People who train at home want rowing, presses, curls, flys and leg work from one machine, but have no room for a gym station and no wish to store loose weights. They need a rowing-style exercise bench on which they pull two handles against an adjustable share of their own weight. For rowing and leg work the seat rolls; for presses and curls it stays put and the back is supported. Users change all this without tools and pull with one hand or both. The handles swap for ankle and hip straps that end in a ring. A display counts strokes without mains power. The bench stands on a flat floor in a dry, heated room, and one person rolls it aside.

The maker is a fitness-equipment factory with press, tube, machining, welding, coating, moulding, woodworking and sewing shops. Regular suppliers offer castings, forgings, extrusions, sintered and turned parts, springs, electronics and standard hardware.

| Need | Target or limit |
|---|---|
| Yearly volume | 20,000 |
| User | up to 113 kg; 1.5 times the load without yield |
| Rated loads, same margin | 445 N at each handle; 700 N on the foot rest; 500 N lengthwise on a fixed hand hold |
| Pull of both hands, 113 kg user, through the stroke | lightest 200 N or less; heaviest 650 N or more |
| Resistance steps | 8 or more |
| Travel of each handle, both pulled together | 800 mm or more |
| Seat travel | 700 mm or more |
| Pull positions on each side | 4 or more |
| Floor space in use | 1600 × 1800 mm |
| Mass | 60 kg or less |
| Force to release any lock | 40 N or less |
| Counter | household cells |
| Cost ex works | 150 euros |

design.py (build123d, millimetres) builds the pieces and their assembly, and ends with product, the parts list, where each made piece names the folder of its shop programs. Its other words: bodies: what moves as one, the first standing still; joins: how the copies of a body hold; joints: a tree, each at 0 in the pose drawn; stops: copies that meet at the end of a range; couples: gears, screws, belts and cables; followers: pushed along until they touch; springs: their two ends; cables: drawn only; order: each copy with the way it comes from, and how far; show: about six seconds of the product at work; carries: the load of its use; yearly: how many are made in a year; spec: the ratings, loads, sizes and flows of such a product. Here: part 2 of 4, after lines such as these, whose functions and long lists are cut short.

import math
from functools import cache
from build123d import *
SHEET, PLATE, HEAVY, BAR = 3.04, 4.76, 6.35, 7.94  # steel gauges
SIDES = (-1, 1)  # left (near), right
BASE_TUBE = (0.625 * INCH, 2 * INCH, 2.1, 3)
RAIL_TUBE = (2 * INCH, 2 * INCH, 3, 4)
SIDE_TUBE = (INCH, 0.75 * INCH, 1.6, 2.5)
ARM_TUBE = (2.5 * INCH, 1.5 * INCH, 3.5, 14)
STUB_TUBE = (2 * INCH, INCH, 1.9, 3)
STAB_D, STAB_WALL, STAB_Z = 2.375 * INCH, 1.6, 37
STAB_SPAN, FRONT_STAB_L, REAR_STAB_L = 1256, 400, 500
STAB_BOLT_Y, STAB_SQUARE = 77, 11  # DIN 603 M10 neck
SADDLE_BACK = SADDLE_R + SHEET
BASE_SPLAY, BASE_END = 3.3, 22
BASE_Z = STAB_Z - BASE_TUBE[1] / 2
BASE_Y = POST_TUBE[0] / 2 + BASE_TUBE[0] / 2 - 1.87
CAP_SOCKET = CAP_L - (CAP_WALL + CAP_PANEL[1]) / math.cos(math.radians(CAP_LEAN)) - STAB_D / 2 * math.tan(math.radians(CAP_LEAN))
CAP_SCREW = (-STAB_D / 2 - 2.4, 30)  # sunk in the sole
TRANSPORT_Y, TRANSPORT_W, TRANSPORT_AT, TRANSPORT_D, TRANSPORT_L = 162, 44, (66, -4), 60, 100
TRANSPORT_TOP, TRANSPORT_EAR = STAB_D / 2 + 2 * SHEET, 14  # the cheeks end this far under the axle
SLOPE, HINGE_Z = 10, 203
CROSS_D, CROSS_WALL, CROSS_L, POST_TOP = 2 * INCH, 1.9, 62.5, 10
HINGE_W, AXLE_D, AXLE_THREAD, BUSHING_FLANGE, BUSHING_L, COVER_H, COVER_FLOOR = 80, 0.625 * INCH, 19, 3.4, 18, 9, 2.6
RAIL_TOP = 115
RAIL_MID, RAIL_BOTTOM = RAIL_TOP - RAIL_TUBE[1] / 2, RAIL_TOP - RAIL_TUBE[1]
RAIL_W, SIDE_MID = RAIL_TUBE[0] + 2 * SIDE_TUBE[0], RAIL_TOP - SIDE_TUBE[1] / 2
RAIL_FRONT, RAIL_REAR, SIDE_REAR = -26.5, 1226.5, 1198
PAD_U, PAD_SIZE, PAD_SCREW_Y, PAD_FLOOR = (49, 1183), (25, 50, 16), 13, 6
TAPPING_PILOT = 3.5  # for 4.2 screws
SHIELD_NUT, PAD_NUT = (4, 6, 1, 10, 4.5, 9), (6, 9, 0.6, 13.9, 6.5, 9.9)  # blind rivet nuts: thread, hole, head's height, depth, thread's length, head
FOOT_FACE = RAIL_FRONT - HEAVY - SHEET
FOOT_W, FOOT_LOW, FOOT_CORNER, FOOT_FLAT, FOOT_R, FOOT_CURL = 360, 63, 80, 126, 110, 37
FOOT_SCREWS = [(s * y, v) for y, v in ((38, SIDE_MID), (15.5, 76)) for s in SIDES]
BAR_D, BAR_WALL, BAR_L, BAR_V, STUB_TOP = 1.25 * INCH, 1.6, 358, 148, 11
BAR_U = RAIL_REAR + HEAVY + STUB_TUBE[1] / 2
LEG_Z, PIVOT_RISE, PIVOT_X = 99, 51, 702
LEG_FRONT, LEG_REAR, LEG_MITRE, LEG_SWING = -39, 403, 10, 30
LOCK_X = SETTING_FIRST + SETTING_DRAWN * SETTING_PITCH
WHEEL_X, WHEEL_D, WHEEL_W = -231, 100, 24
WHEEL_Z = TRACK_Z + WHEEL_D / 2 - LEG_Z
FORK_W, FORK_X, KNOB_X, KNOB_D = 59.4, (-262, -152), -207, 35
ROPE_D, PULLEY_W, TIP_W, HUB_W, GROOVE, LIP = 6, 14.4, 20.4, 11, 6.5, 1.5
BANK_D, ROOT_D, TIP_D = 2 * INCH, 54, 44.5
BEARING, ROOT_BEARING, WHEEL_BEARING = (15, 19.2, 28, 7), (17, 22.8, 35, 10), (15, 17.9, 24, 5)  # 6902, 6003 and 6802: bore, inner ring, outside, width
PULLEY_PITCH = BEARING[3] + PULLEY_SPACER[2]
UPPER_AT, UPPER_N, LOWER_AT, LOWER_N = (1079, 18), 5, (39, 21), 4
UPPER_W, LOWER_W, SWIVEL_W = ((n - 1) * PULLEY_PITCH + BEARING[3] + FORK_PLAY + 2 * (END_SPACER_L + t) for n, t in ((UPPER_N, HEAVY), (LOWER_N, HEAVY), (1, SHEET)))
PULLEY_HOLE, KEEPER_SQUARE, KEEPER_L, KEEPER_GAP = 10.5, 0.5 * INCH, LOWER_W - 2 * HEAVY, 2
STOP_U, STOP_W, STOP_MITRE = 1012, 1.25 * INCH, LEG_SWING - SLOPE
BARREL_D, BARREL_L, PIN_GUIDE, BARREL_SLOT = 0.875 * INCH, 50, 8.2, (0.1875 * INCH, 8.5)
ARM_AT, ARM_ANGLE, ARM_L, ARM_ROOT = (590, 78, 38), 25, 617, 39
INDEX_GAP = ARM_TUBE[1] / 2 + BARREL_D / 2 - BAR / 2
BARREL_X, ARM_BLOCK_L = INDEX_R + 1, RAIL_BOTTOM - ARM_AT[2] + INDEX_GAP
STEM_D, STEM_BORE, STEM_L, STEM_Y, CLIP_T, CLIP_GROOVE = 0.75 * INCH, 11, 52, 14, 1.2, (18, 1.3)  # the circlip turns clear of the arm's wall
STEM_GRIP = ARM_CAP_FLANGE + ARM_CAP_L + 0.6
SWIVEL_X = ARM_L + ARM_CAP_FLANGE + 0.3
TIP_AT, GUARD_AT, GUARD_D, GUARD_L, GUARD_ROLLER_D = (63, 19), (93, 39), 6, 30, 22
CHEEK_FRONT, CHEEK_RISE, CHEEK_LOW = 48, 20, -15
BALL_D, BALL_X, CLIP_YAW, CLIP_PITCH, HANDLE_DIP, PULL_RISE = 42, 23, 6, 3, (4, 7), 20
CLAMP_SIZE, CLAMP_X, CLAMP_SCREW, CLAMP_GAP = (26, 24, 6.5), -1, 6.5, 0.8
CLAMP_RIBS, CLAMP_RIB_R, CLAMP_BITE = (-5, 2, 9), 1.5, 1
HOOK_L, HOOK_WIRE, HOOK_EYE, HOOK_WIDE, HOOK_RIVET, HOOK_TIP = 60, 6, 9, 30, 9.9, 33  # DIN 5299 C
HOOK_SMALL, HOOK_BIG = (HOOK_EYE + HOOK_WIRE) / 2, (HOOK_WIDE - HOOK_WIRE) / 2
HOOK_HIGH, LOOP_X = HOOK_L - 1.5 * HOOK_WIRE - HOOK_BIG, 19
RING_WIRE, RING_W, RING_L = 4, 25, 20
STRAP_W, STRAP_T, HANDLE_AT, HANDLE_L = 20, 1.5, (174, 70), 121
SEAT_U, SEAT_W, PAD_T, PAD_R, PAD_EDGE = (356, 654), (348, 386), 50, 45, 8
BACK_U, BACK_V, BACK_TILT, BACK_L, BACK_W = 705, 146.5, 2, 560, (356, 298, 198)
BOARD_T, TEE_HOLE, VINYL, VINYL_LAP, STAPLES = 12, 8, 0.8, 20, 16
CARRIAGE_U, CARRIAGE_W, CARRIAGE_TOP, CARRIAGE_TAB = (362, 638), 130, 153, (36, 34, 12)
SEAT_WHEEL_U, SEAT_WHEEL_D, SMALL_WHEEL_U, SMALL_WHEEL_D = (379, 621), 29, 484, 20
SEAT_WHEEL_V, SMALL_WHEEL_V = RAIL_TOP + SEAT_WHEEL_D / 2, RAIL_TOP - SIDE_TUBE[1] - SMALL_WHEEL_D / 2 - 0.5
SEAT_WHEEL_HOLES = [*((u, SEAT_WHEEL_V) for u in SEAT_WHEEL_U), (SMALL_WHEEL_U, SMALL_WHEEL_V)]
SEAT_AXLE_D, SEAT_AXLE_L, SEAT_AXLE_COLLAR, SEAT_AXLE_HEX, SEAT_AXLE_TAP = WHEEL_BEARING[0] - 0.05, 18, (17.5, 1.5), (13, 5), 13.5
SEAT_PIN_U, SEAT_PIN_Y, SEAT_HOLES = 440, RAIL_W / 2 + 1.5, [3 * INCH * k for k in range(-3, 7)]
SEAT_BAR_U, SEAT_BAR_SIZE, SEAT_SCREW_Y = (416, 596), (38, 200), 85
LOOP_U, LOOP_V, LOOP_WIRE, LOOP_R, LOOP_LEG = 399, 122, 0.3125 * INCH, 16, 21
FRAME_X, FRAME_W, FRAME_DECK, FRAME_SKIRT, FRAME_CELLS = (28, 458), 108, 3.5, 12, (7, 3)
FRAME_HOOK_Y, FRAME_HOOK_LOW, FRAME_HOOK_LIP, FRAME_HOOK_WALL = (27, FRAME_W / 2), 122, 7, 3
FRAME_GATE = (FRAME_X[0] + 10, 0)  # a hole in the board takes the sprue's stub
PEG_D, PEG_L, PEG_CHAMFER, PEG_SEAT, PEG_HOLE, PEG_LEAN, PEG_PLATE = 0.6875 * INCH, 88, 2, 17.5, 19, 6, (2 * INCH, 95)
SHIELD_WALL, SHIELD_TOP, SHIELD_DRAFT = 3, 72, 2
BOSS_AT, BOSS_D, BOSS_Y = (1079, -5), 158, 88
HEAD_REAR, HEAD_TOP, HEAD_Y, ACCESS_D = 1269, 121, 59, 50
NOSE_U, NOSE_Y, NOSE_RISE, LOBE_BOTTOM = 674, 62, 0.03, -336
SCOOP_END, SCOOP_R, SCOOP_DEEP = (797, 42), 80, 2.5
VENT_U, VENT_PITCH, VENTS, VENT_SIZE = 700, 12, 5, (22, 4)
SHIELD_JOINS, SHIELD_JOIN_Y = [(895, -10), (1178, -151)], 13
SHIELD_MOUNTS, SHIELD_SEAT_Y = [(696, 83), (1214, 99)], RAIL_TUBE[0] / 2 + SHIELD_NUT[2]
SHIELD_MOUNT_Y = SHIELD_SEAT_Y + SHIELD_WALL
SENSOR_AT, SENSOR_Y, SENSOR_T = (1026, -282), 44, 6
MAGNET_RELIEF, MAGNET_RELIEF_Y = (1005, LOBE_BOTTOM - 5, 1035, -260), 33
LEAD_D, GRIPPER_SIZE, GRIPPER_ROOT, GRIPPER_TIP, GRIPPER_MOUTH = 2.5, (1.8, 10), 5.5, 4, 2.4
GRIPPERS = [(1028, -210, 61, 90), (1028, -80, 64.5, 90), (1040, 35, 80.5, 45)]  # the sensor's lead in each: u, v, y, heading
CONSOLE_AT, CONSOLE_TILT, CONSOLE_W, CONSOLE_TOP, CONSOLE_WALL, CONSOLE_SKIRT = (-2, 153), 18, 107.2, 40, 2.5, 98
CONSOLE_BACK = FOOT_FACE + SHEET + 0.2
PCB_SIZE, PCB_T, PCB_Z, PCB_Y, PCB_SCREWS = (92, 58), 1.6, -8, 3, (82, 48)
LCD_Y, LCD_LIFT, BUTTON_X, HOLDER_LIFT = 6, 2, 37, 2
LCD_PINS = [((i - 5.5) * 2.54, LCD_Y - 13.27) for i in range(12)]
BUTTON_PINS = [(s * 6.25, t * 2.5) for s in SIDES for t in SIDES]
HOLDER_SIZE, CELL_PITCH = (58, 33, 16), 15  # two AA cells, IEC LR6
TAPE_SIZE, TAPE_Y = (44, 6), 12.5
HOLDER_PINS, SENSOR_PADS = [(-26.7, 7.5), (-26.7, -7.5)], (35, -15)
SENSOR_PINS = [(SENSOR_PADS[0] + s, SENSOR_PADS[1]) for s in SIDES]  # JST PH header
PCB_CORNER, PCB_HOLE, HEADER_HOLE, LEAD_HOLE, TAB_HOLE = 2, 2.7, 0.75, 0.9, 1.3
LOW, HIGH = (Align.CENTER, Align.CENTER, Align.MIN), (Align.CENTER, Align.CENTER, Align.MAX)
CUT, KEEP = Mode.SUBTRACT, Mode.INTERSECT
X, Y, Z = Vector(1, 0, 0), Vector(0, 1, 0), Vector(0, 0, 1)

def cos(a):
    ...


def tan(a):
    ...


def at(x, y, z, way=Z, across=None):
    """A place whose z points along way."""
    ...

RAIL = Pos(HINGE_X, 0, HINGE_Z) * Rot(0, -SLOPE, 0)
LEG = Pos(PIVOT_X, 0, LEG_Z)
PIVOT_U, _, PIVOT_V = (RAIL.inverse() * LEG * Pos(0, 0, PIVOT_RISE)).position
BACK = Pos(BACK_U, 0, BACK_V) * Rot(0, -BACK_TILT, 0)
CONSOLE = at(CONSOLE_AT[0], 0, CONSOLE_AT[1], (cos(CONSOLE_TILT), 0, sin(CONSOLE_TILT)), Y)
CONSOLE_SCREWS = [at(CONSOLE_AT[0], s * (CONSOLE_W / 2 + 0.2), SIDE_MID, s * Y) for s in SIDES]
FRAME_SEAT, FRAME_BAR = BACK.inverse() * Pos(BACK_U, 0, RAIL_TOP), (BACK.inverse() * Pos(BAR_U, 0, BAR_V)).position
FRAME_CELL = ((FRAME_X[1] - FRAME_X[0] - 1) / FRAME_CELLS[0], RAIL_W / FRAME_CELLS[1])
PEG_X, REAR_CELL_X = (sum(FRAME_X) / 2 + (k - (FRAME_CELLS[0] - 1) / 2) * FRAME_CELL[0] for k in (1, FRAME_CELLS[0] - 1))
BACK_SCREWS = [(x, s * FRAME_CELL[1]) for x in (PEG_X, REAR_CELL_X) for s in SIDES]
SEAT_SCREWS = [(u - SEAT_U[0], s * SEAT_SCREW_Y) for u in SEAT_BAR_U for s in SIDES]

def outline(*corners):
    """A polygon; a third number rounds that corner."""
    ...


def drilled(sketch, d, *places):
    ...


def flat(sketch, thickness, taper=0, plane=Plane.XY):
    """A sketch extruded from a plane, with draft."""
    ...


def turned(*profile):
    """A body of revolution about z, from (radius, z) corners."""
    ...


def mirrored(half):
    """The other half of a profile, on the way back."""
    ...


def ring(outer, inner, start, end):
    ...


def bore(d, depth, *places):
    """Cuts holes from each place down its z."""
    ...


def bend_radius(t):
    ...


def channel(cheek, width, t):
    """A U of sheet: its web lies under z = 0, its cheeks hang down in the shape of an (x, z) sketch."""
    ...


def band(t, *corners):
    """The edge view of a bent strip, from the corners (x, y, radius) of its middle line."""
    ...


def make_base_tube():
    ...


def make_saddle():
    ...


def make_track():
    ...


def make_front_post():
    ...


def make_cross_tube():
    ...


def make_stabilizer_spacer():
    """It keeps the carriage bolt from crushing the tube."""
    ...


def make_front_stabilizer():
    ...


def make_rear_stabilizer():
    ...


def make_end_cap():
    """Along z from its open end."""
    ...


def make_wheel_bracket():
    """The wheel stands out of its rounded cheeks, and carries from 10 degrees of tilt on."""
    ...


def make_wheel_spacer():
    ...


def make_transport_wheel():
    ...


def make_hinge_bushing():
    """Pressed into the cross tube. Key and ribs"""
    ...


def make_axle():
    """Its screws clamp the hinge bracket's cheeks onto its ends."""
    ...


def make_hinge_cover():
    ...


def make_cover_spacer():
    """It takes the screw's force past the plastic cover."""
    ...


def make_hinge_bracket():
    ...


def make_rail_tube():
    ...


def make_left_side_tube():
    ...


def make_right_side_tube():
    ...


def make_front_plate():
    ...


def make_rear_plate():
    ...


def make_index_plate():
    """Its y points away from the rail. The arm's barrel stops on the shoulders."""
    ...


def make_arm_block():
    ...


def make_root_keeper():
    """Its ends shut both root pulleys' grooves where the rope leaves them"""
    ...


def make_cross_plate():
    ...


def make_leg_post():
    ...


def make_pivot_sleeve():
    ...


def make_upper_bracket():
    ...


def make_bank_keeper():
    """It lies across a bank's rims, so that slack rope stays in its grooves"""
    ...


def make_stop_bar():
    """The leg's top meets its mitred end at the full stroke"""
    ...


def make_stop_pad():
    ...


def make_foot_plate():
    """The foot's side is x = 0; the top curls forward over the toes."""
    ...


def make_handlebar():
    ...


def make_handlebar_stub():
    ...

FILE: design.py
def make_stem():
    with BuildPart() as part:
        Cylinder(STEM_D / 2, STEM_L, align=LOW)
        chamfer(part.edges().sort_by(Axis.Z)[-1], 0.5)
        Hole(STEM_BORE / 2)
        add(ring(STEM_D, CLIP_GROOVE[0], STEM_GRIP, STEM_GRIP + CLIP_GROOVE[1]), mode=CUT)  # DIN 471 groove
    return part.part

def make_swivel():
    """Its x is up, its cheeks point along the arm."""
    cheek = outline((CHEEK_LOW, 0), (CHEEK_FRONT, 0), (CHEEK_FRONT, -7), (CHEEK_FRONT + 110 * tan(CHEEK_RISE), -117, 16), (CHEEK_LOW, -92, 4))
    cheek = drilled(drilled(cheek, PULLEY_HOLE, (TIP_AT[1], -TIP_AT[0])), GUARD_D, (GUARD_AT[1], -GUARD_AT[0]))
    with BuildPart() as part:
        add(channel(cheek, SWIVEL_W, SHEET))
        bore(STEM_BORE, SHEET, (0, 0, 0))
    return part.part


def make_guard_roller():
    """On the guard pin, it shuts the tip pulley's groove"""
    r, hub, end = GUARD_ROLLER_D / 2, GUARD_D / 2 + 0.15, SWIVEL_W / 2 - SHEET - 0.5
    half = [(hub + 0.15, end), (hub + 2.1, end), (hub + 2.3, 1.2, 0.5), (r - 2.3, 1.2, 0.5), (r - 2.1, end), (r - 0.15, end)]
    return turned((hub, 0), *half, (r, 0), *mirrored(half))


# Rope ends and handles


def clamp_groove():
    """Shallower than the rope, with ribs across it that bite into the braid."""
    sunk = CLAMP_GAP / 2 + 0.2
    with BuildPart() as groove:
        add(Pos(0, 0, -sunk) * make_rope_end())
        with Locations(*[(x, 0, ROPE_D / 2 - sunk - CLAMP_BITE + CLAMP_RIB_R) for x in CLAMP_RIBS]):
            Cylinder(CLAMP_RIB_R, CLAMP_SIZE[1], rotation=(90, 0, 0), mode=CUT)
    return groove.part


def clamp_half():
    length, width, high = CLAMP_SIZE
    with BuildPart() as part:
        with BuildSketch():
            RectangleRounded(length, width, 3)
        extrude(amount=high, taper=2)
        fillet(part.edges().group_by(Axis.Z)[-1], 2)
        add(clamp_groove(), mode=CUT)
    return part.part


def make_upper_clamp():
    with BuildPart() as part:
        add(clamp_half())
        countersink = turned((0, 0), (4.5, 0), (2.4, -2.1), (2.25, -CLAMP_SIZE[2]), (0, -CLAMP_SIZE[2]))
        with Locations(*[(s * CLAMP_SCREW, 0, CLAMP_SIZE[2]) for s in SIDES]):
            add(countersink, mode=CUT)
    return part.part


def make_lower_clamp():
    with BuildPart() as part:
        add(clamp_half())
        bore(4, CLAMP_SIZE[2], *[(s * CLAMP_SCREW, 0, CLAMP_SIZE[2]) for s in SIDES])  # M4
    return part.part


def make_rope_cover():
    """A rubber ball that stops against the swivel. Two nibs in its pocket snap over the clamp"""
    r, floor, lip = BALL_D / 2, CLAMP_X - CLAMP_SIZE[0] / 2, CLAMP_X + CLAMP_SIZE[0] / 2 + 0.1
    with BuildPart() as part:
        with BuildSketch(Plane.XZ):
            with BuildLine():
                back = CenterArc((0, 0), r, -90, 90)
                TangentArc(back @ 1, (15.4, BALL_X), tangent=back % 1)
                Polyline((15.4, BALL_X), (0, BALL_X), (0, -r))
            make_face()
        revolve(axis=Axis.Z)
        with BuildSketch(Plane.XY.offset(floor)):
            RectangleRounded(CLAMP_SIZE[1] + 0.2, 2 * CLAMP_SIZE[2] + CLAMP_GAP + 0.2, 2.2)
        extrude(amount=lip + 2 - floor, mode=CUT)
        with Locations(*[(s * CLAMP_SIZE[1] / 2, 0, lip) for s in SIDES]):
            Box(1.4, 3.6, 2, align=LOW)
        add(turned((0, -r), (4, -r), (6.5, floor), (0, floor)), mode=CUT)
        add(turned((0, lip + 2), (13.25, lip + 2), (13.4, BALL_X), (0, BALL_X)), mode=CUT)
    return part.part


def make_handle_grip():
    half = HANDLE_L / 2
    end = [(11, half), (15.5, half, 1), (15.5, half - 3, 1), (13.2, half - 4), (13.2, half - 15), (14.2, half - 17)]
    return turned((10.45, 0), *end, *mirrored(end))


def make_handle_strap():
    """A loop round the ring's bar, which is the origin, and through the grip. It is sewn behind the bar and inside the grip."""
    (x, y), wrap, ply = HANDLE_AT, (RING_WIRE + STRAP_T) / 2, STRAP_T / 2 + 0.25
    outer, inner, neck = y - HANDLE_L / 2 - 8, y + HANDLE_L / 2 + 8, (wrap / cos(20) - ply) / tan(20)
    with BuildPart() as part:
        with BuildSketch():
            with BuildLine():
                eye = CenterArc((0, 0), wrap, 70, 220)
                FilletPolyline(eye @ 0, (neck, ply), (32, ply), (x - 45, inner - 12), (x + ply, inner + 1), (x + ply, y - 20), radius=[8, 25, 90, 7])
                FilletPolyline(eye @ 1, (neck, -ply), (35, -ply), (x - 100, -12), (x - 50, outer - 6), (x - ply, outer), (x - ply, y + 20), radius=[8, 30, 60, 60, 7])
            trace(line_width=STRAP_T)
        extrude(amount=STRAP_W / 2, both=True)
    return part.part


# Seat carriage


def make_carriage():
    (front, rear), low = CARRIAGE_U, SMALL_WHEEL_V - CARRIAGE_TOP
    cheek = outline((front, 0), (rear, 0), (rear, -43, 12), (SMALL_WHEEL_U + 8, low - 12.5, 60), (front, -55, 14))
    with BuildPart() as part:
        add(channel(drilled(cheek, 8.2, *[(u, v - CARRIAGE_TOP) for u, v in SEAT_WHEEL_HOLES]), CARRIAGE_W, PLATE))
        for u, way in ((front, -1), (rear, 1)):  # tabs that meet the stop pads
            with BuildSketch(Plane.XZ):
                tab = u + way * (CARRIAGE_TAB[2] - PLATE / 2)
                add(band(PLATE, (u - way, -PLATE / 2), (tab, -PLATE / 2, bend_radius(PLATE) + PLATE / 2), (tab, -CARRIAGE_TAB[1])))
            extrude(amount=CARRIAGE_TAB[0] / 2, both=True)
        bore(BARREL_D + 0.1, PLATE, at(SEAT_PIN_U, CARRIAGE_W / 2, SIDE_MID - CARRIAGE_TOP, Y))
    return part.part


def make_tab_gusset():
    """It backs a tab of the carriage against knocks"""
    low = PLATE - CARRIAGE_TAB[1] + 1
    return flat(outline((0, -4), (4, 0), (60, 0), (60, -6), (7, low), (0, low)), PLATE, plane=Plane.XY.offset(-PLATE / 2))


def make_seat_bar():
    with BuildSketch() as face:
        RectangleRounded(*SEAT_BAR_SIZE, 3)
    return flat(drilled(face.sketch, 6.6, (0, -SEAT_SCREW_Y), (0, SEAT_SCREW_Y)), SHEET)


def wire(path, d):
    with BuildPart() as part:
        with BuildSketch(Plane(path @ 0, z_dir=path % 0)):
            Circle(d / 2)
        sweep(path=path)
    return part.part


def make_seat_loop():
    with BuildLine() as path:
        first = Line((0, -LOOP_R), (LOOP_LEG, -LOOP_R))
        JernArc(first @ 1, first % 1, LOOP_R, 180)
        Line((LOOP_LEG, LOOP_R), (0, LOOP_R))
    return wire(path.wire(), LOOP_WIRE)


SEAT_FLANGE = CARRIAGE_W / 2 - PLATE - RAIL_W / 2 - 0.8


def make_seat_axle():
    """z runs inward from the carriage's wall, on which its whole end face stands. An open spanner holds its head."""
    (collar, neck), (key, high) = SEAT_AXLE_COLLAR, SEAT_AXLE_HEX
    with BuildPart() as part:
        Cylinder(SEAT_AXLE_D / 2, SEAT_AXLE_L, align=LOW)
        with Locations((0, 0, SEAT_AXLE_L)):
            Cylinder(collar / 2, neck, align=LOW)
        with BuildSketch(Plane.XY.offset(SEAT_AXLE_L + neck)):
            RegularPolygon(key / 2, 6, major_radius=False)
        extrude(amount=high)
        bore(8, SEAT_AXLE_TAP, at(0, 0, 0, -Z))  # M8
        bore(6.8, SEAT_AXLE_TAP + 3.5, at(0, 0, 0, -Z))
    return part.part

def make_seat_wheel():
    """Its ball bearing is pressed in under the tread, up to a shoulder."""
    r, f, end, seat, floor = SEAT_WHEEL_D / 2, SEAT_FLANGE, SEAT_AXLE_L, WHEEL_BEARING[2] / 2 - 0.04, SEAT_AXLE_L - WHEEL_BEARING[3]
    return turned((seat - 1, 0.3), (r - 1.2, 0.3), (r - 1.1, f - 3), (r + 2.9, f - 3), (r + 3, f), (r, f), (r - 0.1, end), (seat, end), (seat, floor), (seat - 1, floor), (seat - 1.1, f))


def make_small_wheel():
    """It runs clear of the rail until the seat tips."""
    r, f, end, hub = SMALL_WHEEL_D / 2, SEAT_FLANGE, SEAT_AXLE_L - 0.2, SEAT_AXLE_D / 2 + 0.12
    return turned((hub + 0.1, 0.2), (r - 0.1, 0.2), (r, f - 3), (r + 1.9, f - 3), (r + 2, f), (r, f), (r - 0.1, end), (hub + 0.1, end), (hub, f))


# Pads


def seat_plan(inset):
    length, (front, rear) = SEAT_U[1] - SEAT_U[0], SEAT_W
    with BuildSketch() as plan:
        add(outline((0, -front / 2, PAD_R), (length, -rear / 2, PAD_R), (length, rear / 2, PAD_R), (0, front / 2, PAD_R)))
        if inset:
            offset(amount=-inset)
    return plan.sketch

def back_plan(inset):
    with BuildSketch() as plan:
        with BuildLine():
            for s in SIDES:
                ThreePointArc(*[(k * BACK_L / 2, s * w / 2) for k, w in enumerate(BACK_W)])
            for x, w in ((0, BACK_W[0]), (BACK_L, BACK_W[2])):
                Line((x, -w / 2), (x, w / 2))
        make_face()
        fillet(plan.vertices(), PAD_R)
        if inset:
            offset(amount=-inset)
    return plan.sketch


def cushion(plan, inset, start):
    with BuildPart() as part:
        add(flat(plan(inset), PAD_T - inset - start, plane=Plane.XY.offset(start)))
        fillet(part.edges().group_by(Axis.Z)[-1], PAD_EDGE - inset)
    return part.part


def pad_cover(plan):
    with BuildPart() as part:
        add(cushion(plan, 0, -VINYL))
        add(cushion(plan, VINYL, 0), mode=CUT)
        add(flat(plan(VINYL_LAP), -VINYL), mode=CUT)
    return part.part


def make_seat_board():
    return flat(drilled(seat_plan(VINYL), TEE_HOLE, *SEAT_SCREWS), BOARD_T)


def make_back_board():
    return flat(drilled(back_plan(VINYL), TEE_HOLE, FRAME_GATE, *BACK_SCREWS), BOARD_T)


def make_seat_foam():
    return cushion(seat_plan, VINYL, BOARD_T)


def make_back_foam():
    return cushion(back_plan, VINYL, BOARD_T)


def make_seat_cover():
    return pad_cover(seat_plan)


def make_back_cover():
    return pad_cover(back_plan)


def frame_body(inset=0):
    with BuildSketch() as deck, Locations((sum(FRAME_X) / 2, 0)):
        RectangleRounded(FRAME_X[1] - FRAME_X[0] + 4 - 2 * inset, FRAME_W - 2 * inset, 6 - inset)
    return flat(deck.sketch, 80 - inset, 0.6, Plane.XY.offset(-80))


def frame_arch():
    """The room that the rail takes."""
    half = RAIL_W / 2 + 0.6
    return FRAME_SEAT * flat(outline((-half, 0), (-half - 0.6, -20), (half + 0.6, -20), (half, 0)), 2 * BACK_L, plane=Plane.YZ.offset(-BACK_L))


def frame_hooks(inset=0):
    """Two lips that reach under the handlebar, beside its stub."""
    (inner, outer), (x, _, z), r = FRAME_HOOK_Y, FRAME_BAR, BAR_D / 2 + 0.4 + inset
    front, rear = FRAME_X[1] - 2 + inset * 1.25, x + FRAME_HOOK_LIP - inset
    with BuildSketch() as plan, Locations(*[((front + rear) / 2, s * (inner + outer) / 2) for s in SIDES]):
        RectangleRounded(rear - front, outer - inner - 2 * inset, 4 - inset)
    with BuildPart() as hooks:
        add([flat(face, 80 - inset, 0.6, Plane.XY.offset(-80)) for face in plan.faces()])
        with BuildSketch(Plane.XZ):
            add(outline((x - r - 0.6, 10), (x - r, z - r, r), (x + r, z - r), (x + r, 10)))
        extrude(amount=FRAME_W, both=True, mode=CUT)
    return hooks.part


def make_back_frame():
    """A ribbed saddle under the backrest. It is hooked under the handlebar and lowered until its peg is in the rail"""
    deep, (length, width) = 70, FRAME_CELL
    with BuildPart() as hooks:
        add(frame_hooks())
        add(frame_hooks(FRAME_HOOK_WALL), mode=CUT)
        split(bisect_by=Plane(FRAME_SEAT).offset(FRAME_HOOK_LOW - RAIL_TOP))
    with BuildPart() as part:
        add(frame_body())
        add(hooks.part)
        with BuildSketch(Plane.XY.offset(-deep)):
            with Locations((sum(FRAME_X) / 2, 0)), GridLocations(*FRAME_CELL, *FRAME_CELLS):
                RectangleRounded(length - 1.4, width - 1.4, 2.5)
            with Locations((PEG_X, 0)):
                RectangleRounded(length - 1.4, RAIL_W - 1.4, 2.5)  # for the peg plate
        extrude(amount=deep - FRAME_DECK, taper=0.6, mode=CUT)
        split(bisect_by=Plane(FRAME_SEAT).offset(-FRAME_SKIRT))
        add(frame_arch(), mode=CUT)
        bore(6.6, FRAME_DECK, *BACK_SCREWS)
    return part.part


def make_peg_plate():
    with BuildPart() as part:
        Box(*PEG_PLATE, HEAVY, align=HIGH)
        bore(6.6, HEAVY, *[(0, s * FRAME_CELL[1]) for s in SIDES])
        bore(PEG_SEAT, 3 * HEAVY, Rot(0, -PEG_LEAN, 0) * Pos(0, 0, HEAVY))
    return part.part


def make_peg():
    """It passes both walls of the rail, and keeps the backrest from sliding and tipping."""
    with BuildPart() as part:
        Cylinder(PEG_D / 2, PEG_L, align=HIGH)
        chamfer(part.edges().sort_by(Axis.Z)[0], PEG_CHAMFER)
    return part.part


# Shields: sketched in (u, v), and drawn out from the parting plane along z


def shield_body(inset):
    def level(sketch, height, edge, rise=(0, 0), through=(0, 0)):
        with BuildSketch() as face:
            add(sketch)
            if inset:
                offset(amount=-inset)
        with BuildPart() as block:
            add(flat(face.sketch, 100, SHIELD_DRAFT))
            side = Plane((*through, height - inset), z_dir=(-rise[0], -rise[1], 1))
            split(bisect_by=side, keep=Keep.BOTTOM)
            fillet(block.faces().sort_by(Axis.Z)[-1].edges(), edge - inset)
        return block.part

    top, front = SHIELD_TOP, 1014
    nose = outline((NOSE_U, top, 9), (NOSE_U, 8, 12), (800, -14, 200), (990, -36, 40), (1040, -100, 12), (1090, -100, 12), (1090, top, 9))
    lobe = outline((front, top - 1, 9), (front, LOBE_BOTTOM, 22), (1116, LOBE_BOTTOM, 32), (1206, -130, 400), (1240, top - 1, 14))
    head = outline((1118, 30, 10), (1136, 95, 9), (1199, 95, 3), (1199, HEAD_TOP, 9), (HEAD_REAR, HEAD_TOP, 8), (HEAD_REAR, 30, 24))
    with BuildSketch() as boss:
        with Locations(BOSS_AT):
            Circle(BOSS_D / 2)
    run = SCOOP_END[0] - NOSE_U
    scoop = at(NOSE_U, SCOOP_END[1], NOSE_Y - SCOOP_DEEP + SCOOP_R, (run, 0, run * NOSE_RISE + SCOOP_DEEP))
    with BuildPart() as body:
        add(level(nose, NOSE_Y, 5.5, (NOSE_RISE, 0), (NOSE_U, 0)))
        with Locations(scoop):
            Cylinder(SCOOP_R + inset, 3 * run, mode=CUT)
        add(level(lobe, 76, 5.5, (0, 0.026), (0, top)))
        add(level(head, HEAD_Y, 5.5))
        add(level(boss.sketch, BOSS_Y, 5))
    return body.part


def shield_wells(grow):
    """Wells for the screws that join the two halves and hold them to the rail."""
    wells = [(place, SHIELD_JOIN_Y) for place in SHIELD_JOINS] + [(SHIELD_MOUNTS[1], SHIELD_MOUNT_Y)]
    return [Pos(*place, floor) * turned((0, -grow), (4.4 + grow, -grow), (5.2 + grow, 75), (0, 75)) for place, floor in wells]


@cache
def shield(join_hole):
    rail, outer = RAIL_TUBE[0] / 2, shield_body(0)
    with BuildPart() as part:
        add(outer)
        add(shield_body(SHIELD_WALL), mode=CUT)
        inside = shield_body(1)
        add([well & inside for well in shield_wells(SHIELD_WALL)])
        for place in SHIELD_JOINS:
            add(Pos(*place) * turned((0, 0), (4.6, 0), (4.8, SHIELD_JOIN_Y), (0, SHIELD_JOIN_Y)))
        u, v = SHIELD_MOUNTS[0]
        add(flat(outline((u - 12, SHIELD_TOP - 2), (u + 12, SHIELD_TOP - 2), (u + 9, v + 8, 6), (u - 9, v + 8, 6)), SHIELD_WALL, plane=Plane.XY.offset(SHIELD_SEAT_Y)))
        add(shield_wells(0), mode=CUT)
        bore(join_hole, SHIELD_JOIN_Y, *[(*place, SHIELD_JOIN_Y) for place in SHIELD_JOINS])
        bore(4.5, SHIELD_WALL, *[(*place, SHIELD_MOUNT_Y) for place in SHIELD_MOUNTS])
        for (u0, v0, u1, v1), half in (  # openings in the parting face
            ((600, RAIL_BOTTOM - 1, RAIL_REAR, RAIL_TOP + 1), rail),
            ((600, RAIL_TOP - SIDE_TUBE[1] - 8, 1192, RAIL_TOP), RAIL_W / 2 + 1),
            ((BAR_U - 13.6, 110, BAR_U + 13.6, 140), STUB_TUBE[0] / 2 + 0.5),
            ((660, 16, 690, 62), 56),  # the ropes come in
            ((975, LOBE_BOTTOM - 5, 1040, -28), 30),  # the leg swings here
            ((1021, LOBE_BOTTOM - 5, 1104, LOBE_BOTTOM + 15), 58),  # the lower bank sinks through here to take up slack rope
        ):
            add(flat(outline((u0, v0), (u1, v0), (u1, v1), (u0, v1)), half, 1), mode=CUT)
        with BuildSketch(Plane.XY.offset(NOSE_Y - 10)), Locations(*[(VENT_U + k * VENT_PITCH, SCOOP_END[1]) for k in range(VENTS)]):
            SlotOverall(*VENT_SIZE, rotation=90)
        extrude(amount=15, taper=1, mode=CUT)
        bore(ACCESS_D, 12, at(HEAD_REAR + 2, RAIL_MID, 0, X))
    return part.part


def make_left_shield():
    return shield(4.5)


def lead_gripper():
    """A slotted rib that pinches the sensor's lead, which runs along x, and keeps it out of the lower bank's way"""
    with BuildPart() as rib:
        with BuildSketch(Plane.XY.offset(GRIPPER_ROOT)):
            Rectangle(*GRIPPER_SIZE)
        extrude(amount=-GRIPPER_ROOT - GRIPPER_TIP, taper=0.6)
        with BuildSketch(Plane.XY.offset(-GRIPPER_TIP)):
            Rectangle(2 * GRIPPER_SIZE[0], GRIPPER_MOUTH)
        extrude(amount=GRIPPER_TIP + LEAD_D / 2, taper=1.5, mode=CUT)
    return rib.part


def make_right_shield():
    u0, v0, u1, v1 = MAGNET_RELIEF
    with BuildPart() as part:
        add(shield(TAPPING_PILOT))
        add(flat(outline((u0, v0), (u1, v0), (u1, v1), (u0, v1)), MAGNET_RELIEF_Y, 1), mode=CUT)  # the magnet passes here as the leg's tail sinks
        with Locations(*[Pos(u, v, y) * Rot(0, 0, heading) for u, v, y, heading in GRIPPERS]):
            add(lead_gripper())
        add(Pos(*SENSOR_AT) * turned((1.2, SENSOR_Y), (3.2, SENSOR_Y), (3.5, 66), (0, 66), (0, SENSOR_Y + 9), (1.15, SENSOR_Y + 9)))  # boss for the reed switch
    return part.part.mirror(Plane.XY)


def make_shield_cover():
    r, reach = ACCESS_D / 2 + 3, HEAD_REAR - BAR_U - STUB_TUBE[1] / 2
    return turned((2.25, -reach), (6.4, -reach), (6.7, 0), (r, 0), (r - 0.1, 2.5, 1.5), (4.5, 2.5), (4.3, 2.5 - reach), (2.25, 2.5 - reach))


# Console


def console_body(inset):
    half, top, back = CONSOLE_W / 2 - inset, CONSOLE_TOP - inset, -70
    with BuildPart() as body:
        with BuildSketch(Plane.YZ):
            add(outline((-90, -inset), (top, -inset), (top - back * tan(CONSOLE_TILT + SLOPE), back), (-90, back)))
        extrude(amount=60, both=True)
        with BuildSketch(Plane.XZ):
            add(outline((-half, 0), (half, 0), (half + 0.7, back), (-half - 0.7, back)))
        extrude(amount=100, both=True, mode=KEEP)
        fillet([e for e in body.edges() if e.center().Z > back + 1 and e.center().Y > -89], 4 - inset)
    return body.part


def make_console():
    rail = CONSOLE.inverse()
    with BuildSketch() as taken:  # by the foot plate, and under the skirts
        with Locations((FOOT_FACE - FOOT_R, FOOT_FLAT)):
            Circle(FOOT_R + SHEET + 0.2)
        add(outline((CONSOLE_BACK, FOOT_FLAT), (-90, FOOT_FLAT), (-90, 20), (60, 20), (60, CONSOLE_SKIRT), (CONSOLE_BACK, CONSOLE_SKIRT)))
    with BuildPart() as part:
        add(console_body(0))
        add(console_body(CONSOLE_WALL), mode=CUT)
        add(rail * flat(taken.sketch, 140, plane=Plane.XZ.offset(-70)), mode=CUT)
        with Locations(rail * Pos(0, 0, RAIL_TOP + 0.3)):
            Box(100, RAIL_W + 0.4, 40, align=HIGH, mode=CUT)
        with Locations((0, PCB_Y, PCB_Z)), GridLocations(*PCB_SCREWS, 2, 2):
            Cone(2.5, 2.6, -PCB_Z - CONSOLE_WALL, align=LOW)
            Cylinder(0.875, -PCB_Z - 1.8, align=LOW, mode=CUT)
        with Locations((0, PCB_Y + LCD_Y + 1.25, 0)):
            Box(41, 18, CONSOLE_WALL, align=HIGH, mode=CUT)
        bore(7.6, CONSOLE_WALL, *[(s * BUTTON_X, PCB_Y, 0) for s in SIDES])
        bore(4.5, 5, *[rail * place * Pos(0, 0, 1) for place in CONSOLE_SCREWS])
    return part.part


def make_circuit_board():
    with BuildSketch() as face:
        RectangleRounded(*PCB_SIZE, PCB_CORNER)
        with GridLocations(*PCB_SCREWS, 2, 2):
            Circle(PCB_HOLE / 2, mode=CUT)
        with Locations(*SENSOR_PINS):
            Circle(HEADER_HOLE / 2, mode=CUT)
        with Locations(*LCD_PINS):
            Circle(LEAD_HOLE / 2, mode=CUT)
        with Locations(*HOLDER_PINS, *[(s * BUTTON_X + x, y) for s in SIDES for x, y in BUTTON_PINS]):
            Circle(TAB_HOLE / 2, mode=CUT)
    return flat(face.sketch, PCB_T)


# Standard parts


def socketed(body, top, key, deep):
    with BuildPart() as part:
        add(body)
        with BuildSketch(Plane.XY.offset(top)):
            RegularPolygon(key / 2, 6, major_radius=False)
        extrude(amount=-deep, mode=CUT)
    return part.part


def shank(d, length):
    return [(0, -length), (d / 2 - 0.6, -length), (d / 2, 0.6 - length), (d / 2, 0)]


@cache
def make_button_screw(d, length, head=None):
    """ISO 7380, or with a wider truss head."""
    r, k, key = (head or 1.75 * d) / 2, head / 4 if head else 0.55 * d, {6: 4, 8: 5, 10: 6}[d]
    with BuildPart() as screw:
        with BuildSketch(Plane.XZ):
            with BuildLine():
                Polyline((0.35 * d, k), (0, k), *shank(d, length), (r, 0), (r, 0.15 * k))
                RadiusArc((0.35 * d, k), (r, 0.15 * k), 1.1 * r * r / k / 1.5)
            make_face()
        revolve(axis=Axis.Z)
    return socketed(screw.part, k, key, 0.6 * k)


def cap_head(d, high):
    return [(d / 2, 0), (d / 2, 0.9 * high), (d / 2 - 0.09 * high, high), (0, high)]


def make_cap_screw(d, length):
    """ISO 4762, class 12.9."""
    return socketed(turned(*shank(d, length), *cap_head({8: 13, 10: 16}[d], d)), d, d - 2, 0.55 * d)


def make_shoulder_screw():
    """ISO 7379, 12 x 50 with M10."""
    return socketed(turned(*shank(10, 66)[:3], (5, -53), (3.95, -53), (3.95, -50), (6, -50), (6, 0), *cap_head(18, 8)), 8, 6, 4.9)


def hexagon(key, high):
    with BuildPart() as part:
        with BuildSketch():
            RegularPolygon(key / 2, 6, major_radius=False)
        extrude(amount=high)
        add(turned((0, 0), (key / 2, 0), (0.6 * key, 0.08 * key), (0.6 * key, high - 0.08 * key), (key / 2, high), (0, high)), mode=KEEP)
    return part.part


def make_hex_bolt(length):
    with BuildPart() as part:
        add([hexagon(16, 6.4), turned(*shank(10, length), (0, 0))])
    return part.part


@cache
def make_lock_nut(d):
    key, high, top = {8: (13, 6.8, 9.2), 10: (16, 8.4, 11.4)}[d]
    with BuildPart() as part:
        add([hexagon(key, high), turned((0, high), (0.47 * key, high), (0.4 * key, top), (0, top))])
        bore(d, top, (0, 0, top))
    return part.part


@cache
def make_washer(d):
    outer, inner, t = {6: (18, 6.4, 1.6), 8: (16, 8.4, 1.6), 10: (20, 10.5, 2)}[d]
    return ring(outer, inner, 0, t)


def cross_recessed(body, top, d):
    with BuildPart() as part:
        add(body)
        with Locations((0, 0, top)), PolarLocations(0, 2, angular_range=180):
            Box(d, 0.2 * d, 0.45 * d, align=HIGH, mode=CUT)
    return part.part


@cache
def make_tapping_screw(d, length):
    point = [(0, -length), (0.1 * d, -length), (d / 2, 0.8 * d - length), (d / 2, 0)]
    return cross_recessed(turned(*point, (0.95 * d, 0), (0.95 * d, 0.48 * d), (0.62 * d, 0.83 * d), (0, 0.83 * d)), 0.83 * d, d)


def make_pan_screw():
    """ISO 7045 M4 x 16."""
    return cross_recessed(turned(*shank(4, 16), (4, 0), (4, 1.4), (2.45, 3.1), (0, 3.1)), 3.1, 4)


def make_rivet_nut(d, hole, high, depth, threaded, head):
    """Its neck swells to the hole when it is set; the fold behind the wall is left out"""
    r = hole / 2
    return turned((d / 2, -depth), (r - 0.4, -depth), (r, 0.4 - depth), (r, 0), (head / 2, 0), (head / 2, high), (0.6 * d, high), (0.6 * d, threaded - depth), (d / 2, threaded - depth))


def make_clamp_screw():
    return socketed(turned(*shank(4, 12)[:3], (2, -2.48), (4.48, 0), (0, 0)), 0, 2.5, 1.8)


def make_carriage_bolt():
    with BuildPart() as part:
        with Locations((0, 0, -11.9)):
            Sphere(16.9)
        split(bisect_by=Plane.XY)
        Box(10, 10, 6, align=HIGH)
        add(turned(*shank(10, 80)[:3], (5, -54), (4.5, -54), (4.5, 0), (0, 0)))
    return part.part


def make_guard_pin():
    """ISO 8752, as it sits in its holes."""
    wall = GUARD_D / 5
    with BuildPart() as part:
        Cylinder(GUARD_D / 2, GUARD_L, align=HIGH)
        chamfer(part.edges().filter_by(GeomType.CIRCLE), 1.3, wall / 2)
        bore(GUARD_D - 2 * wall, GUARD_L, (0, 0, 0))
        Box(0.6 * wall, GUARD_D, GUARD_L, align=(Align.CENTER, Align.MAX, Align.MAX), mode=CUT)
    return part.part


def make_tee_nut():
    return turned((3, -9), (3.7, -9), (4, -8), (4, 0), (9.5, 0), (9.5, 1.3), (3, 1.3))


def make_staple():
    return flat(outline((-6.4, 0.65), (-6.4, -7.35), (-5.75, -7.35), (-5.75, 0), (5.75, 0), (5.75, -7.35), (6.4, -7.35), (6.4, 0.65)), 0.95, plane=Plane.XZ.offset(-0.475))


def make_inner_ring(bearing):
    return ring(bearing[1], bearing[0], 0, bearing[3])


def make_outer_ring(bearing):
    return ring(bearing[2], bearing[1] + 0.5, 0, bearing[3])


def make_pivot_bush():
    return turned((6.02, -9), (9.02, -9), (9.02, 0), (12, 0), (12, 3), (6.02, 3))


def make_skate_wheel():
    r, w = WHEEL_D / 2, WHEEL_W / 2
    return turned((4.05, -w), (11, -w), (12, -8), (r - 16, -8), (r - 15, -w), (r, -w, w - 1), (r, w, w - 1), (r - 15, w), (r - 16, 8), (12, 8), (11, w), (4.05, w))


def make_ball_knob():
    with BuildPart() as part:
        with Locations((0, 0, 15)):
            Sphere(KNOB_D / 2)
        split(bisect_by=Plane.XY)
        bore(8, 16, at(0, 0, 0, -Z))
    return part.part


def make_tube_plug():
    r = BAR_D / 2
    return turned((0, 4), (r, 4, 1.6), (r, 0), (r - BAR_WALL + 0.04, 0), (r - BAR_WALL + 0.04, -13), (r - 4, -13), (r - 4, 1), (0, 1))


def make_circlip():
    with BuildSketch() as face:
        with Locations((0, 0.5)):
            Circle(11)
        with Locations((0, -10)):
            RectangleRounded(11, 5, 1)
        Circle(9, mode=CUT)
        Rectangle(3.4, 14, align=(Align.CENTER, Align.MAX), mode=CUT)
    return flat(drilled(face.sketch, 2, (-3.6, -10.4), (3.6, -10.4)), CLIP_T)

def make_rope_end():
    """The rope's eye, laid round the hook and the clamp's screws; the rest of the rope is a cable."""
    with BuildSketch() as eye:
        SlotCenterPoint(((LOOP_X - CLAMP_X - CLAMP_SCREW) / 2, 0), (-CLAMP_SCREW, 0), 2 * ROPE_D)
    return wire(eye.sketch.wire(), ROPE_D)

def make_snap_hook():
    turn = 180 + 2 * math.degrees(math.atan2(HOOK_BIG - HOOK_SMALL, HOOK_HIGH - HOOK_EYE / 2))
    with BuildLine(Plane.XZ) as path:
        Line((HOOK_SMALL, HOOK_TIP), (HOOK_SMALL, HOOK_HIGH))
        top = CenterArc((HOOK_SMALL - HOOK_BIG, HOOK_HIGH), HOOK_BIG, 0, turn)
        end = CenterArc((0, HOOK_EYE / 2), HOOK_SMALL, turn, 360 - turn)
        Line(top @ 1, end @ 0)
        Line(end @ 1, (HOOK_SMALL, HOOK_RIVET + HOOK_WIRE / 2))
    with BuildPart() as part:
        add(wire(path.wire(), HOOK_WIRE))
        with Locations(*[(HOOK_SMALL, s * HOOK_WIRE * 0.68, z) for s in SIDES for z in (HOOK_RIVET + HOOK_WIRE * 0.25, HOOK_TIP - HOOK_WIRE * 0.1)]):
            Box(2 * HOOK_WIRE, HOOK_WIRE, 2 * HOOK_WIRE, mode=CUT)  # both ends are flattened for the gate's forks
        with Locations((HOOK_SMALL - 0.83 * HOOK_WIRE, 0, HOOK_TIP + 0.45 * HOOK_WIRE)):
            Box(2 * HOOK_WIRE, HOOK_WIRE, 0.44 * HOOK_WIRE, mode=CUT)
        bore(0.35 * HOOK_WIRE + 0.1, HOOK_WIRE, at(HOOK_SMALL, HOOK_WIRE / 2, HOOK_RIVET, Y))
    return part.part


def make_hook_gate():
    span = HOOK_TIP - HOOK_RIVET
    with BuildPart() as part, Locations((HOOK_SMALL, 0, HOOK_RIVET)):
        with Locations((0, 0, -HOOK_WIRE / 2)):
            Cylinder(HOOK_WIRE / 2, span + 1.34 * HOOK_WIRE, align=LOW)
        Box(2 * HOOK_WIRE, 0.4 * HOOK_WIRE, 1.56 * HOOK_WIRE, mode=CUT)
        with Locations((0, 0, span - 0.15 * HOOK_WIRE)):
            Box(2 * HOOK_WIRE, 0.4 * HOOK_WIRE, 2 * HOOK_WIRE, align=LOW, mode=CUT)
        Cylinder(0.175 * HOOK_WIRE, HOOK_WIRE, rotation=(90, 0, 0))
        with Locations((0, 0, span + 0.45 * HOOK_WIRE)):
            Cylinder(0.15 * HOOK_WIRE, 0.95 * HOOK_WIRE, rotation=(90, 0, 0))
    return part.part


def make_d_ring():
    """Along x from the crown to the bar."""
    return wire(outline((0, -RING_W / 2 - 2, 13), (RING_L, -RING_W / 2 - 2, 3.5), (RING_L, RING_W / 2 + 2, 3.5), (0, RING_W / 2 + 2, 13)).wire(), RING_WIRE)


def make_grommet():
    return turned((2.5, 1.8), (6, 1.8, 0.7), (6, 0), (4, 0), (4, -1.5), (6, -1.5), (6, -3.3, 0.7), (2.5, -3.3))


def make_magnet():
    with BuildPart() as part:
        Cylinder(7.5, 5, align=LOW)
    return part.part


def make_reed_switch():
    return flat(drilled(outline((-6, -24, 1), (6, -24, 1), (6, 5, 3), (-6, 5, 3)), 3.2, (0, 0)), SENSOR_T)


def make_lcd():
    with BuildPart() as part:
        with Locations((0, LCD_Y, LCD_LIFT)):
            Box(45, 24, 2.8, align=LOW)
        with Locations(*[(x, y, LCD_LIFT + 1.3) for x, y in LCD_PINS]):
            Box(0.6, 0.3, LCD_LIFT + 4, align=HIGH)
            Box(0.6, 2, 1.3, align=(Align.CENTER, Align.MIN, Align.MAX))
    return part.part


def make_switch_body():
    with BuildPart() as part:
        Box(12, 12, 3.5, align=LOW)
        bore(7, 1.3, (0, 0, 3.5))
        with Locations(*[(x, y, 1.3) for x, y in BUTTON_PINS]):
            Box(0.6, 0.9, 4.8, align=HIGH)
    return part.part


def make_switch_button():
    return turned((0, 2.7), (3.4, 2.7), (3.4, 12, 0.3), (0, 12))


def make_cell_holder():
    length, width, high = HOLDER_SIZE
    with BuildPart() as part:
        with Locations((0, 0, HOLDER_LIFT)):
            Box(length, width, high, align=LOW)
        with Locations((0, 0, HOLDER_LIFT + 1.5)):
            Box(50.3, width - 3.7, high, align=LOW, mode=CUT)
        with Locations(*[(x, -y, 0) for x, y in HOLDER_PINS]):
            Cylinder(1.5, HOLDER_LIFT, align=LOW)
            Cylinder(0.45, PCB_T + 0.8, align=HIGH)
    return part.part


def make_holder_tape():
    with BuildPart() as part:
        Box(*TAPE_SIZE, HOLDER_LIFT, align=LOW)
    return part.part


def make_cell():
    return turned((0, 0), (7.15, 0, 0.4), (7.15, 49.1, 0.4), (2.55, 49.1), (2.55, 50.3), (0, 50.3))


# Places: each pair is left, right. The rail's are in its own axes

TURN = {-1: Rot(180, 0, 0), 1: Location()}  # turns a piece over for the left side
ARMS = [RAIL * Pos(ARM_AT[0], s * ARM_AT[1], ARM_AT[2]) * Rot(0, 0, s * ARM_ANGLE) for s in SIDES]
SWIVELS = [arm * Pos(SWIVEL_X, s * STEM_Y, 0) for s, arm in zip(SIDES, ARMS)]
BARRELS = [*(arm * at(BARREL_X, 0, (ARM_TUBE[1] + BARREL_D) / 2, X) for arm in ARMS), RAIL * at(SEAT_PIN_U, SEAT_PIN_Y, SIDE_MID, Y, Z)]
LOCK = LEG * at(LOCK_X, 0, 0, -Y)
BALL_H = CHEEK_FRONT + (BALL_X - 7) * tan(CHEEK_RISE) + math.sqrt(BALL_D**2 / 4 - (SWIVEL_W / 2 - SHEET) ** 2) / cos(CHEEK_RISE)
BALLS = [swivel * Pos(BALL_X, 0, BALL_H) * Rot(0, 0, 180 + s * (CLIP_YAW - ARM_ANGLE)) * Rot(0, -CLIP_PITCH, 0) for s, swivel in zip(SIDES, SWIVELS)]
HOOKS = [ball * at(LOOP_X + HOOK_WIRE / 2, 0, 0, X, s * Y) for s, ball in zip(SIDES, BALLS)]
RING_X = LOOP_X + HOOK_HIGH + HOOK_BIG - RING_WIRE / 2
RINGS = [ball * Pos(RING_X, s * (HOOK_SMALL - HOOK_BIG), 0) * Rot(0, CLIP_PITCH + dip, 0) for s, ball, dip in zip(SIDES, BALLS, HANDLE_DIP)]
HANDLES = [place * Pos(RING_L, 0, 0) * TURN[s] for s, place in zip(SIDES, RINGS)]
UPPER, LOWER = RAIL * Pos(UPPER_AT[0], 0, UPPER_AT[1]), LEG * Pos(LEG_REAR + LOWER_AT[0], 0, LOWER_AT[1])
BANK = [bank * at(0, (k - (n - 1) / 2) * PULLEY_PITCH, 0, Y) for bank, n in ((UPPER, UPPER_N), (LOWER, LOWER_N)) for k in range(n)]
TIPS, GUARDS = ([swivel * at(x, 0, z, Y) for swivel in SWIVELS] for x, z in (TIP_AT, GUARD_AT))
KEEPERS = [RAIL * Pos(UPPER_AT[0], 0, RAIL_BOTTOM - HEAVY - KEEPER_SQUARE / 2), LOWER * Pos(0, 0, -(BANK_D + KEEPER_SQUARE) / 2 - KEEPER_GAP)]
BEARINGS, ROOT_BEARINGS = ([p * Pos(0, 0, -size[3] / 2) for p in places] for size, places in ((BEARING, BANK + TIPS), (ROOT_BEARING, ARMS)))
COLUMNS = [(BANK[0], UPPER_N), (BANK[UPPER_N], LOWER_N), *((tip, 1) for tip in TIPS)]  # first pulley, count
STABS = [Pos(0, 0, STAB_Z), Pos(STAB_SPAN, 0, STAB_Z) * Rot(0, 0, 180)]  # their x points into the base
END_CAPS = [at(x, s * (length / 2 - CAP_SOCKET), STAB_Z, s * Y, -s * X) for x, length in ((0, FRONT_STAB_L), (STAB_SPAN, REAR_STAB_L)) for s in SIDES]
TRANSPORTS = [at(STAB_SPAN + TRANSPORT_AT[0], s * TRANSPORT_Y, STAB_Z + TRANSPORT_AT[1], s * Y) for s in SIDES]
WHEELS = [LEG * at(WHEEL_X, s * (WHEEL_W + 1.7) / 2, WHEEL_Z, Y) for s in SIDES]
SEAT_AXLES = [RAIL * at(u, s * (CARRIAGE_W / 2 - PLATE), v, -s * Y) for u, v in SEAT_WHEEL_HOLES for s in SIDES]
WHEEL_BEARINGS = [axle * Pos(0, 0, SEAT_AXLE_L - WHEEL_BEARING[3]) for axle in SEAT_AXLES[:4]]
SEAT, BACKREST = RAIL * Pos(SEAT_U[0], 0, CARRIAGE_TOP + SHEET), RAIL * BACK
PAD_SCREWS = [SEAT * Pos(*p) for p in SEAT_SCREWS] + [BACKREST * Pos(*p) for p in BACK_SCREWS]
SHIELDS, PCB = RAIL * at(0, 0, 0, -Y), RAIL * CONSOLE * Pos(0, PCB_Y, PCB_Z)
PAD_NUTS = [RAIL * Pos(u, s * PAD_SCREW_Y, RAIL_TOP) for u in PAD_U for s in SIDES]
SHIELD_NUTS = [RAIL * at(u, s * RAIL_TUBE[0] / 2, v, s * Y) for s in SIDES for u, v in SHIELD_MOUNTS]
SENSOR = RAIL * at(SENSOR_AT[0], SENSOR_Y, SENSOR_AT[1], -Y)


def staples(pad, plan):
    rim = plan(VINYL_LAP / 2 + 2).wire()
    return [pad * at(*(rim @ (k / STAPLES) - VINYL * Z), -Z, rim % (k / STAPLES)) for k in range(STAPLES)]


def copies(piece, places):
    return [place * piece for place in places]


if __name__ == "__main__":
    assembly = Compound(children=[
        *copies(make_base_tube(), [Pos(0, s * BASE_Y, STAB_Z) * Rot(0, 0, s * BASE_SPLAY) * Pos(BASE_TUBE[0] / 2 * tan(BASE_SPLAY), 0, 0) for s in SIDES]),  # Base tube
        *copies(make_saddle(), STABS),  # Saddle
        Pos(0, 0, BASE_Z) * make_track(),  # Track-1
        RAIL * at(0, 0, 0, X, -Z) * make_front_post(),  # Front post-1
        RAIL * at(0, 0, 0, Y) * make_cross_tube(),  # Cross tube-1
        STABS[0] * at(0, 0, 0, Y) * make_front_stabilizer(),  # Front stabilizer-1
        STABS[1] * at(0, 0, 0, Y) * make_rear_stabilizer(),  # Rear stabilizer-1
        *copies(make_end_cap(), END_CAPS),  # End cap
        *copies(make_tapping_screw(4.2, 9.5), [p * at(0, *CAP_SCREW, -Y) for p in END_CAPS]),  # Sole screw
        *copies(make_stabilizer_spacer(), [stab * at(0, s * STAB_BOLT_Y, 0, X) for stab in STABS for s in SIDES]),  # Stabilizer spacer
        *copies(make_carriage_bolt(), [stab * at(-STAB_D / 2, s * STAB_BOLT_Y, 0, -X) for stab in STABS for s in SIDES]),  # Carriage bolt
        *copies(make_lock_nut(10), [stab * at(SADDLE_BACK, s * STAB_BOLT_Y, 0, X) for stab in STABS for s in SIDES]),  # Stabilizer nut
        *copies(make_wheel_bracket(), [Pos(STAB_SPAN, s * TRANSPORT_Y, STAB_Z + TRANSPORT_TOP) for s in SIDES]),  # Wheel bracket
        *copies(make_wheel_spacer(), TRANSPORTS),  # Wheel spacer
        *copies(make_transport_wheel(), TRANSPORTS),  # Transport wheel
        *copies(make_hex_bolt(60), [p * Pos(0, 0, TRANSPORT_W / 2) for p in TRANSPORTS]),  # Transport bolt
        *copies(make_lock_nut(10), [p * at(0, 0, -TRANSPORT_W / 2, -Z) for p in TRANSPORTS]),  # Transport nut
        *copies(make_hinge_bushing(), [RAIL * at(0, s * CROSS_L / 2, 0, s * Y) for s in SIDES]),  # Hinge bushing
        RAIL * at(0, 0, 0, Y) * make_axle(),  # Axle-1
        *copies(make_hinge_cover(), [RAIL * at(0, s * HINGE_W / 2, 0, s * Y) for s in SIDES]),  # Hinge cover
        *copies(make_cover_spacer(), [RAIL * at(0, s * (HINGE_W + COVER_FLOOR) / 2, 0, s * Y) for s in SIDES]),  # Cover spacer
        *copies(make_washer(8), [RAIL * at(0, s * (HINGE_W / 2 + COVER_FLOOR), 0, s * Y) for s in SIDES]),  # Axle washer
        *copies(make_button_screw(8, 20), [RAIL * at(0, s * (HINGE_W / 2 + COVER_FLOOR + 1.6), 0, s * Y) for s in SIDES]),  # Axle screw
        RAIL * Pos(0, 0, RAIL_BOTTOM) * make_hinge_bracket(),  # Hinge bracket-1
        RAIL * Pos(0, 0, RAIL_MID) * make_rail_tube(),  # Rail tube-1
        RAIL * Pos(0, (SIDE_TUBE[0] - RAIL_W) / 2, SIDE_MID) * make_left_side_tube(),  # Left side tube-1
        RAIL * Pos(0, (RAIL_W - SIDE_TUBE[0]) / 2, SIDE_MID) * make_right_side_tube(),  # Right side tube-1
        RAIL * at(RAIL_FRONT - HEAVY, 0, 0, X) * make_front_plate(),  # Front plate-1
        RAIL * at(RAIL_REAR, 0, RAIL_MID, X) * make_rear_plate(),  # Rear plate-1
        *copies(make_index_plate(), [RAIL * Pos(ARM_AT[0], s * ARM_AT[1], ARM_AT[2] + INDEX_GAP) * Rot(0, 0, 90 - 90 * s) for s in SIDES]),  # Index plate
        RAIL * at(ARM_AT[0], 0, RAIL_BOTTOM, Y, -Z) * make_arm_block(),  # Arm block-1
        RAIL * at(ARM_AT[0], 0, ARM_AT[2], Y) * make_root_keeper(),  # Root keeper-1
        RAIL * Pos(ARM_AT[0], 0, ARM_AT[2] - INDEX_GAP - PLATE) * make_cross_plate(),  # Cross plate-1
        RAIL * at(PIVOT_U, 0, PIVOT_V, -X, Z) * make_leg_post(),  # Leg post-1
        LEG * at(0, 0, PIVOT_RISE, Y) * make_pivot_sleeve(),  # Pivot sleeve-1
        RAIL * Pos(UPPER_AT[0], 0, RAIL_BOTTOM) * make_upper_bracket(),  # Upper bracket-1
        *copies(make_bank_keeper(), KEEPERS),  # Bank keeper
        RAIL * Pos(STOP_U, 0, RAIL_BOTTOM) * make_stop_bar(),  # Stop bar-1
        *copies(make_stop_pad(), [RAIL * Pos(u, 0, RAIL_TOP) for u in PAD_U]),  # Stop pad
        *copies(make_rivet_nut(*PAD_NUT), PAD_NUTS),  # Pad nut
        *copies(make_button_screw(6, 20), [p * Pos(0, 0, PAD_FLOOR) for p in PAD_NUTS]),  # Pad screw
        RAIL * Pos(FOOT_FACE, 0, 0) * make_foot_plate(),  # Foot plate-1
        *copies(make_button_screw(6, 12, 20), [RAIL * at(FOOT_FACE, y, v, -X) for y, v in FOOT_SCREWS]),  # Foot screw
        RAIL * at(BAR_U, 0, BAR_V, Y) * make_handlebar(),  # Handlebar-1
        RAIL * at(BAR_U, 0, BAR_V, X, -Z) * make_handlebar_stub(),  # Handlebar stub-1
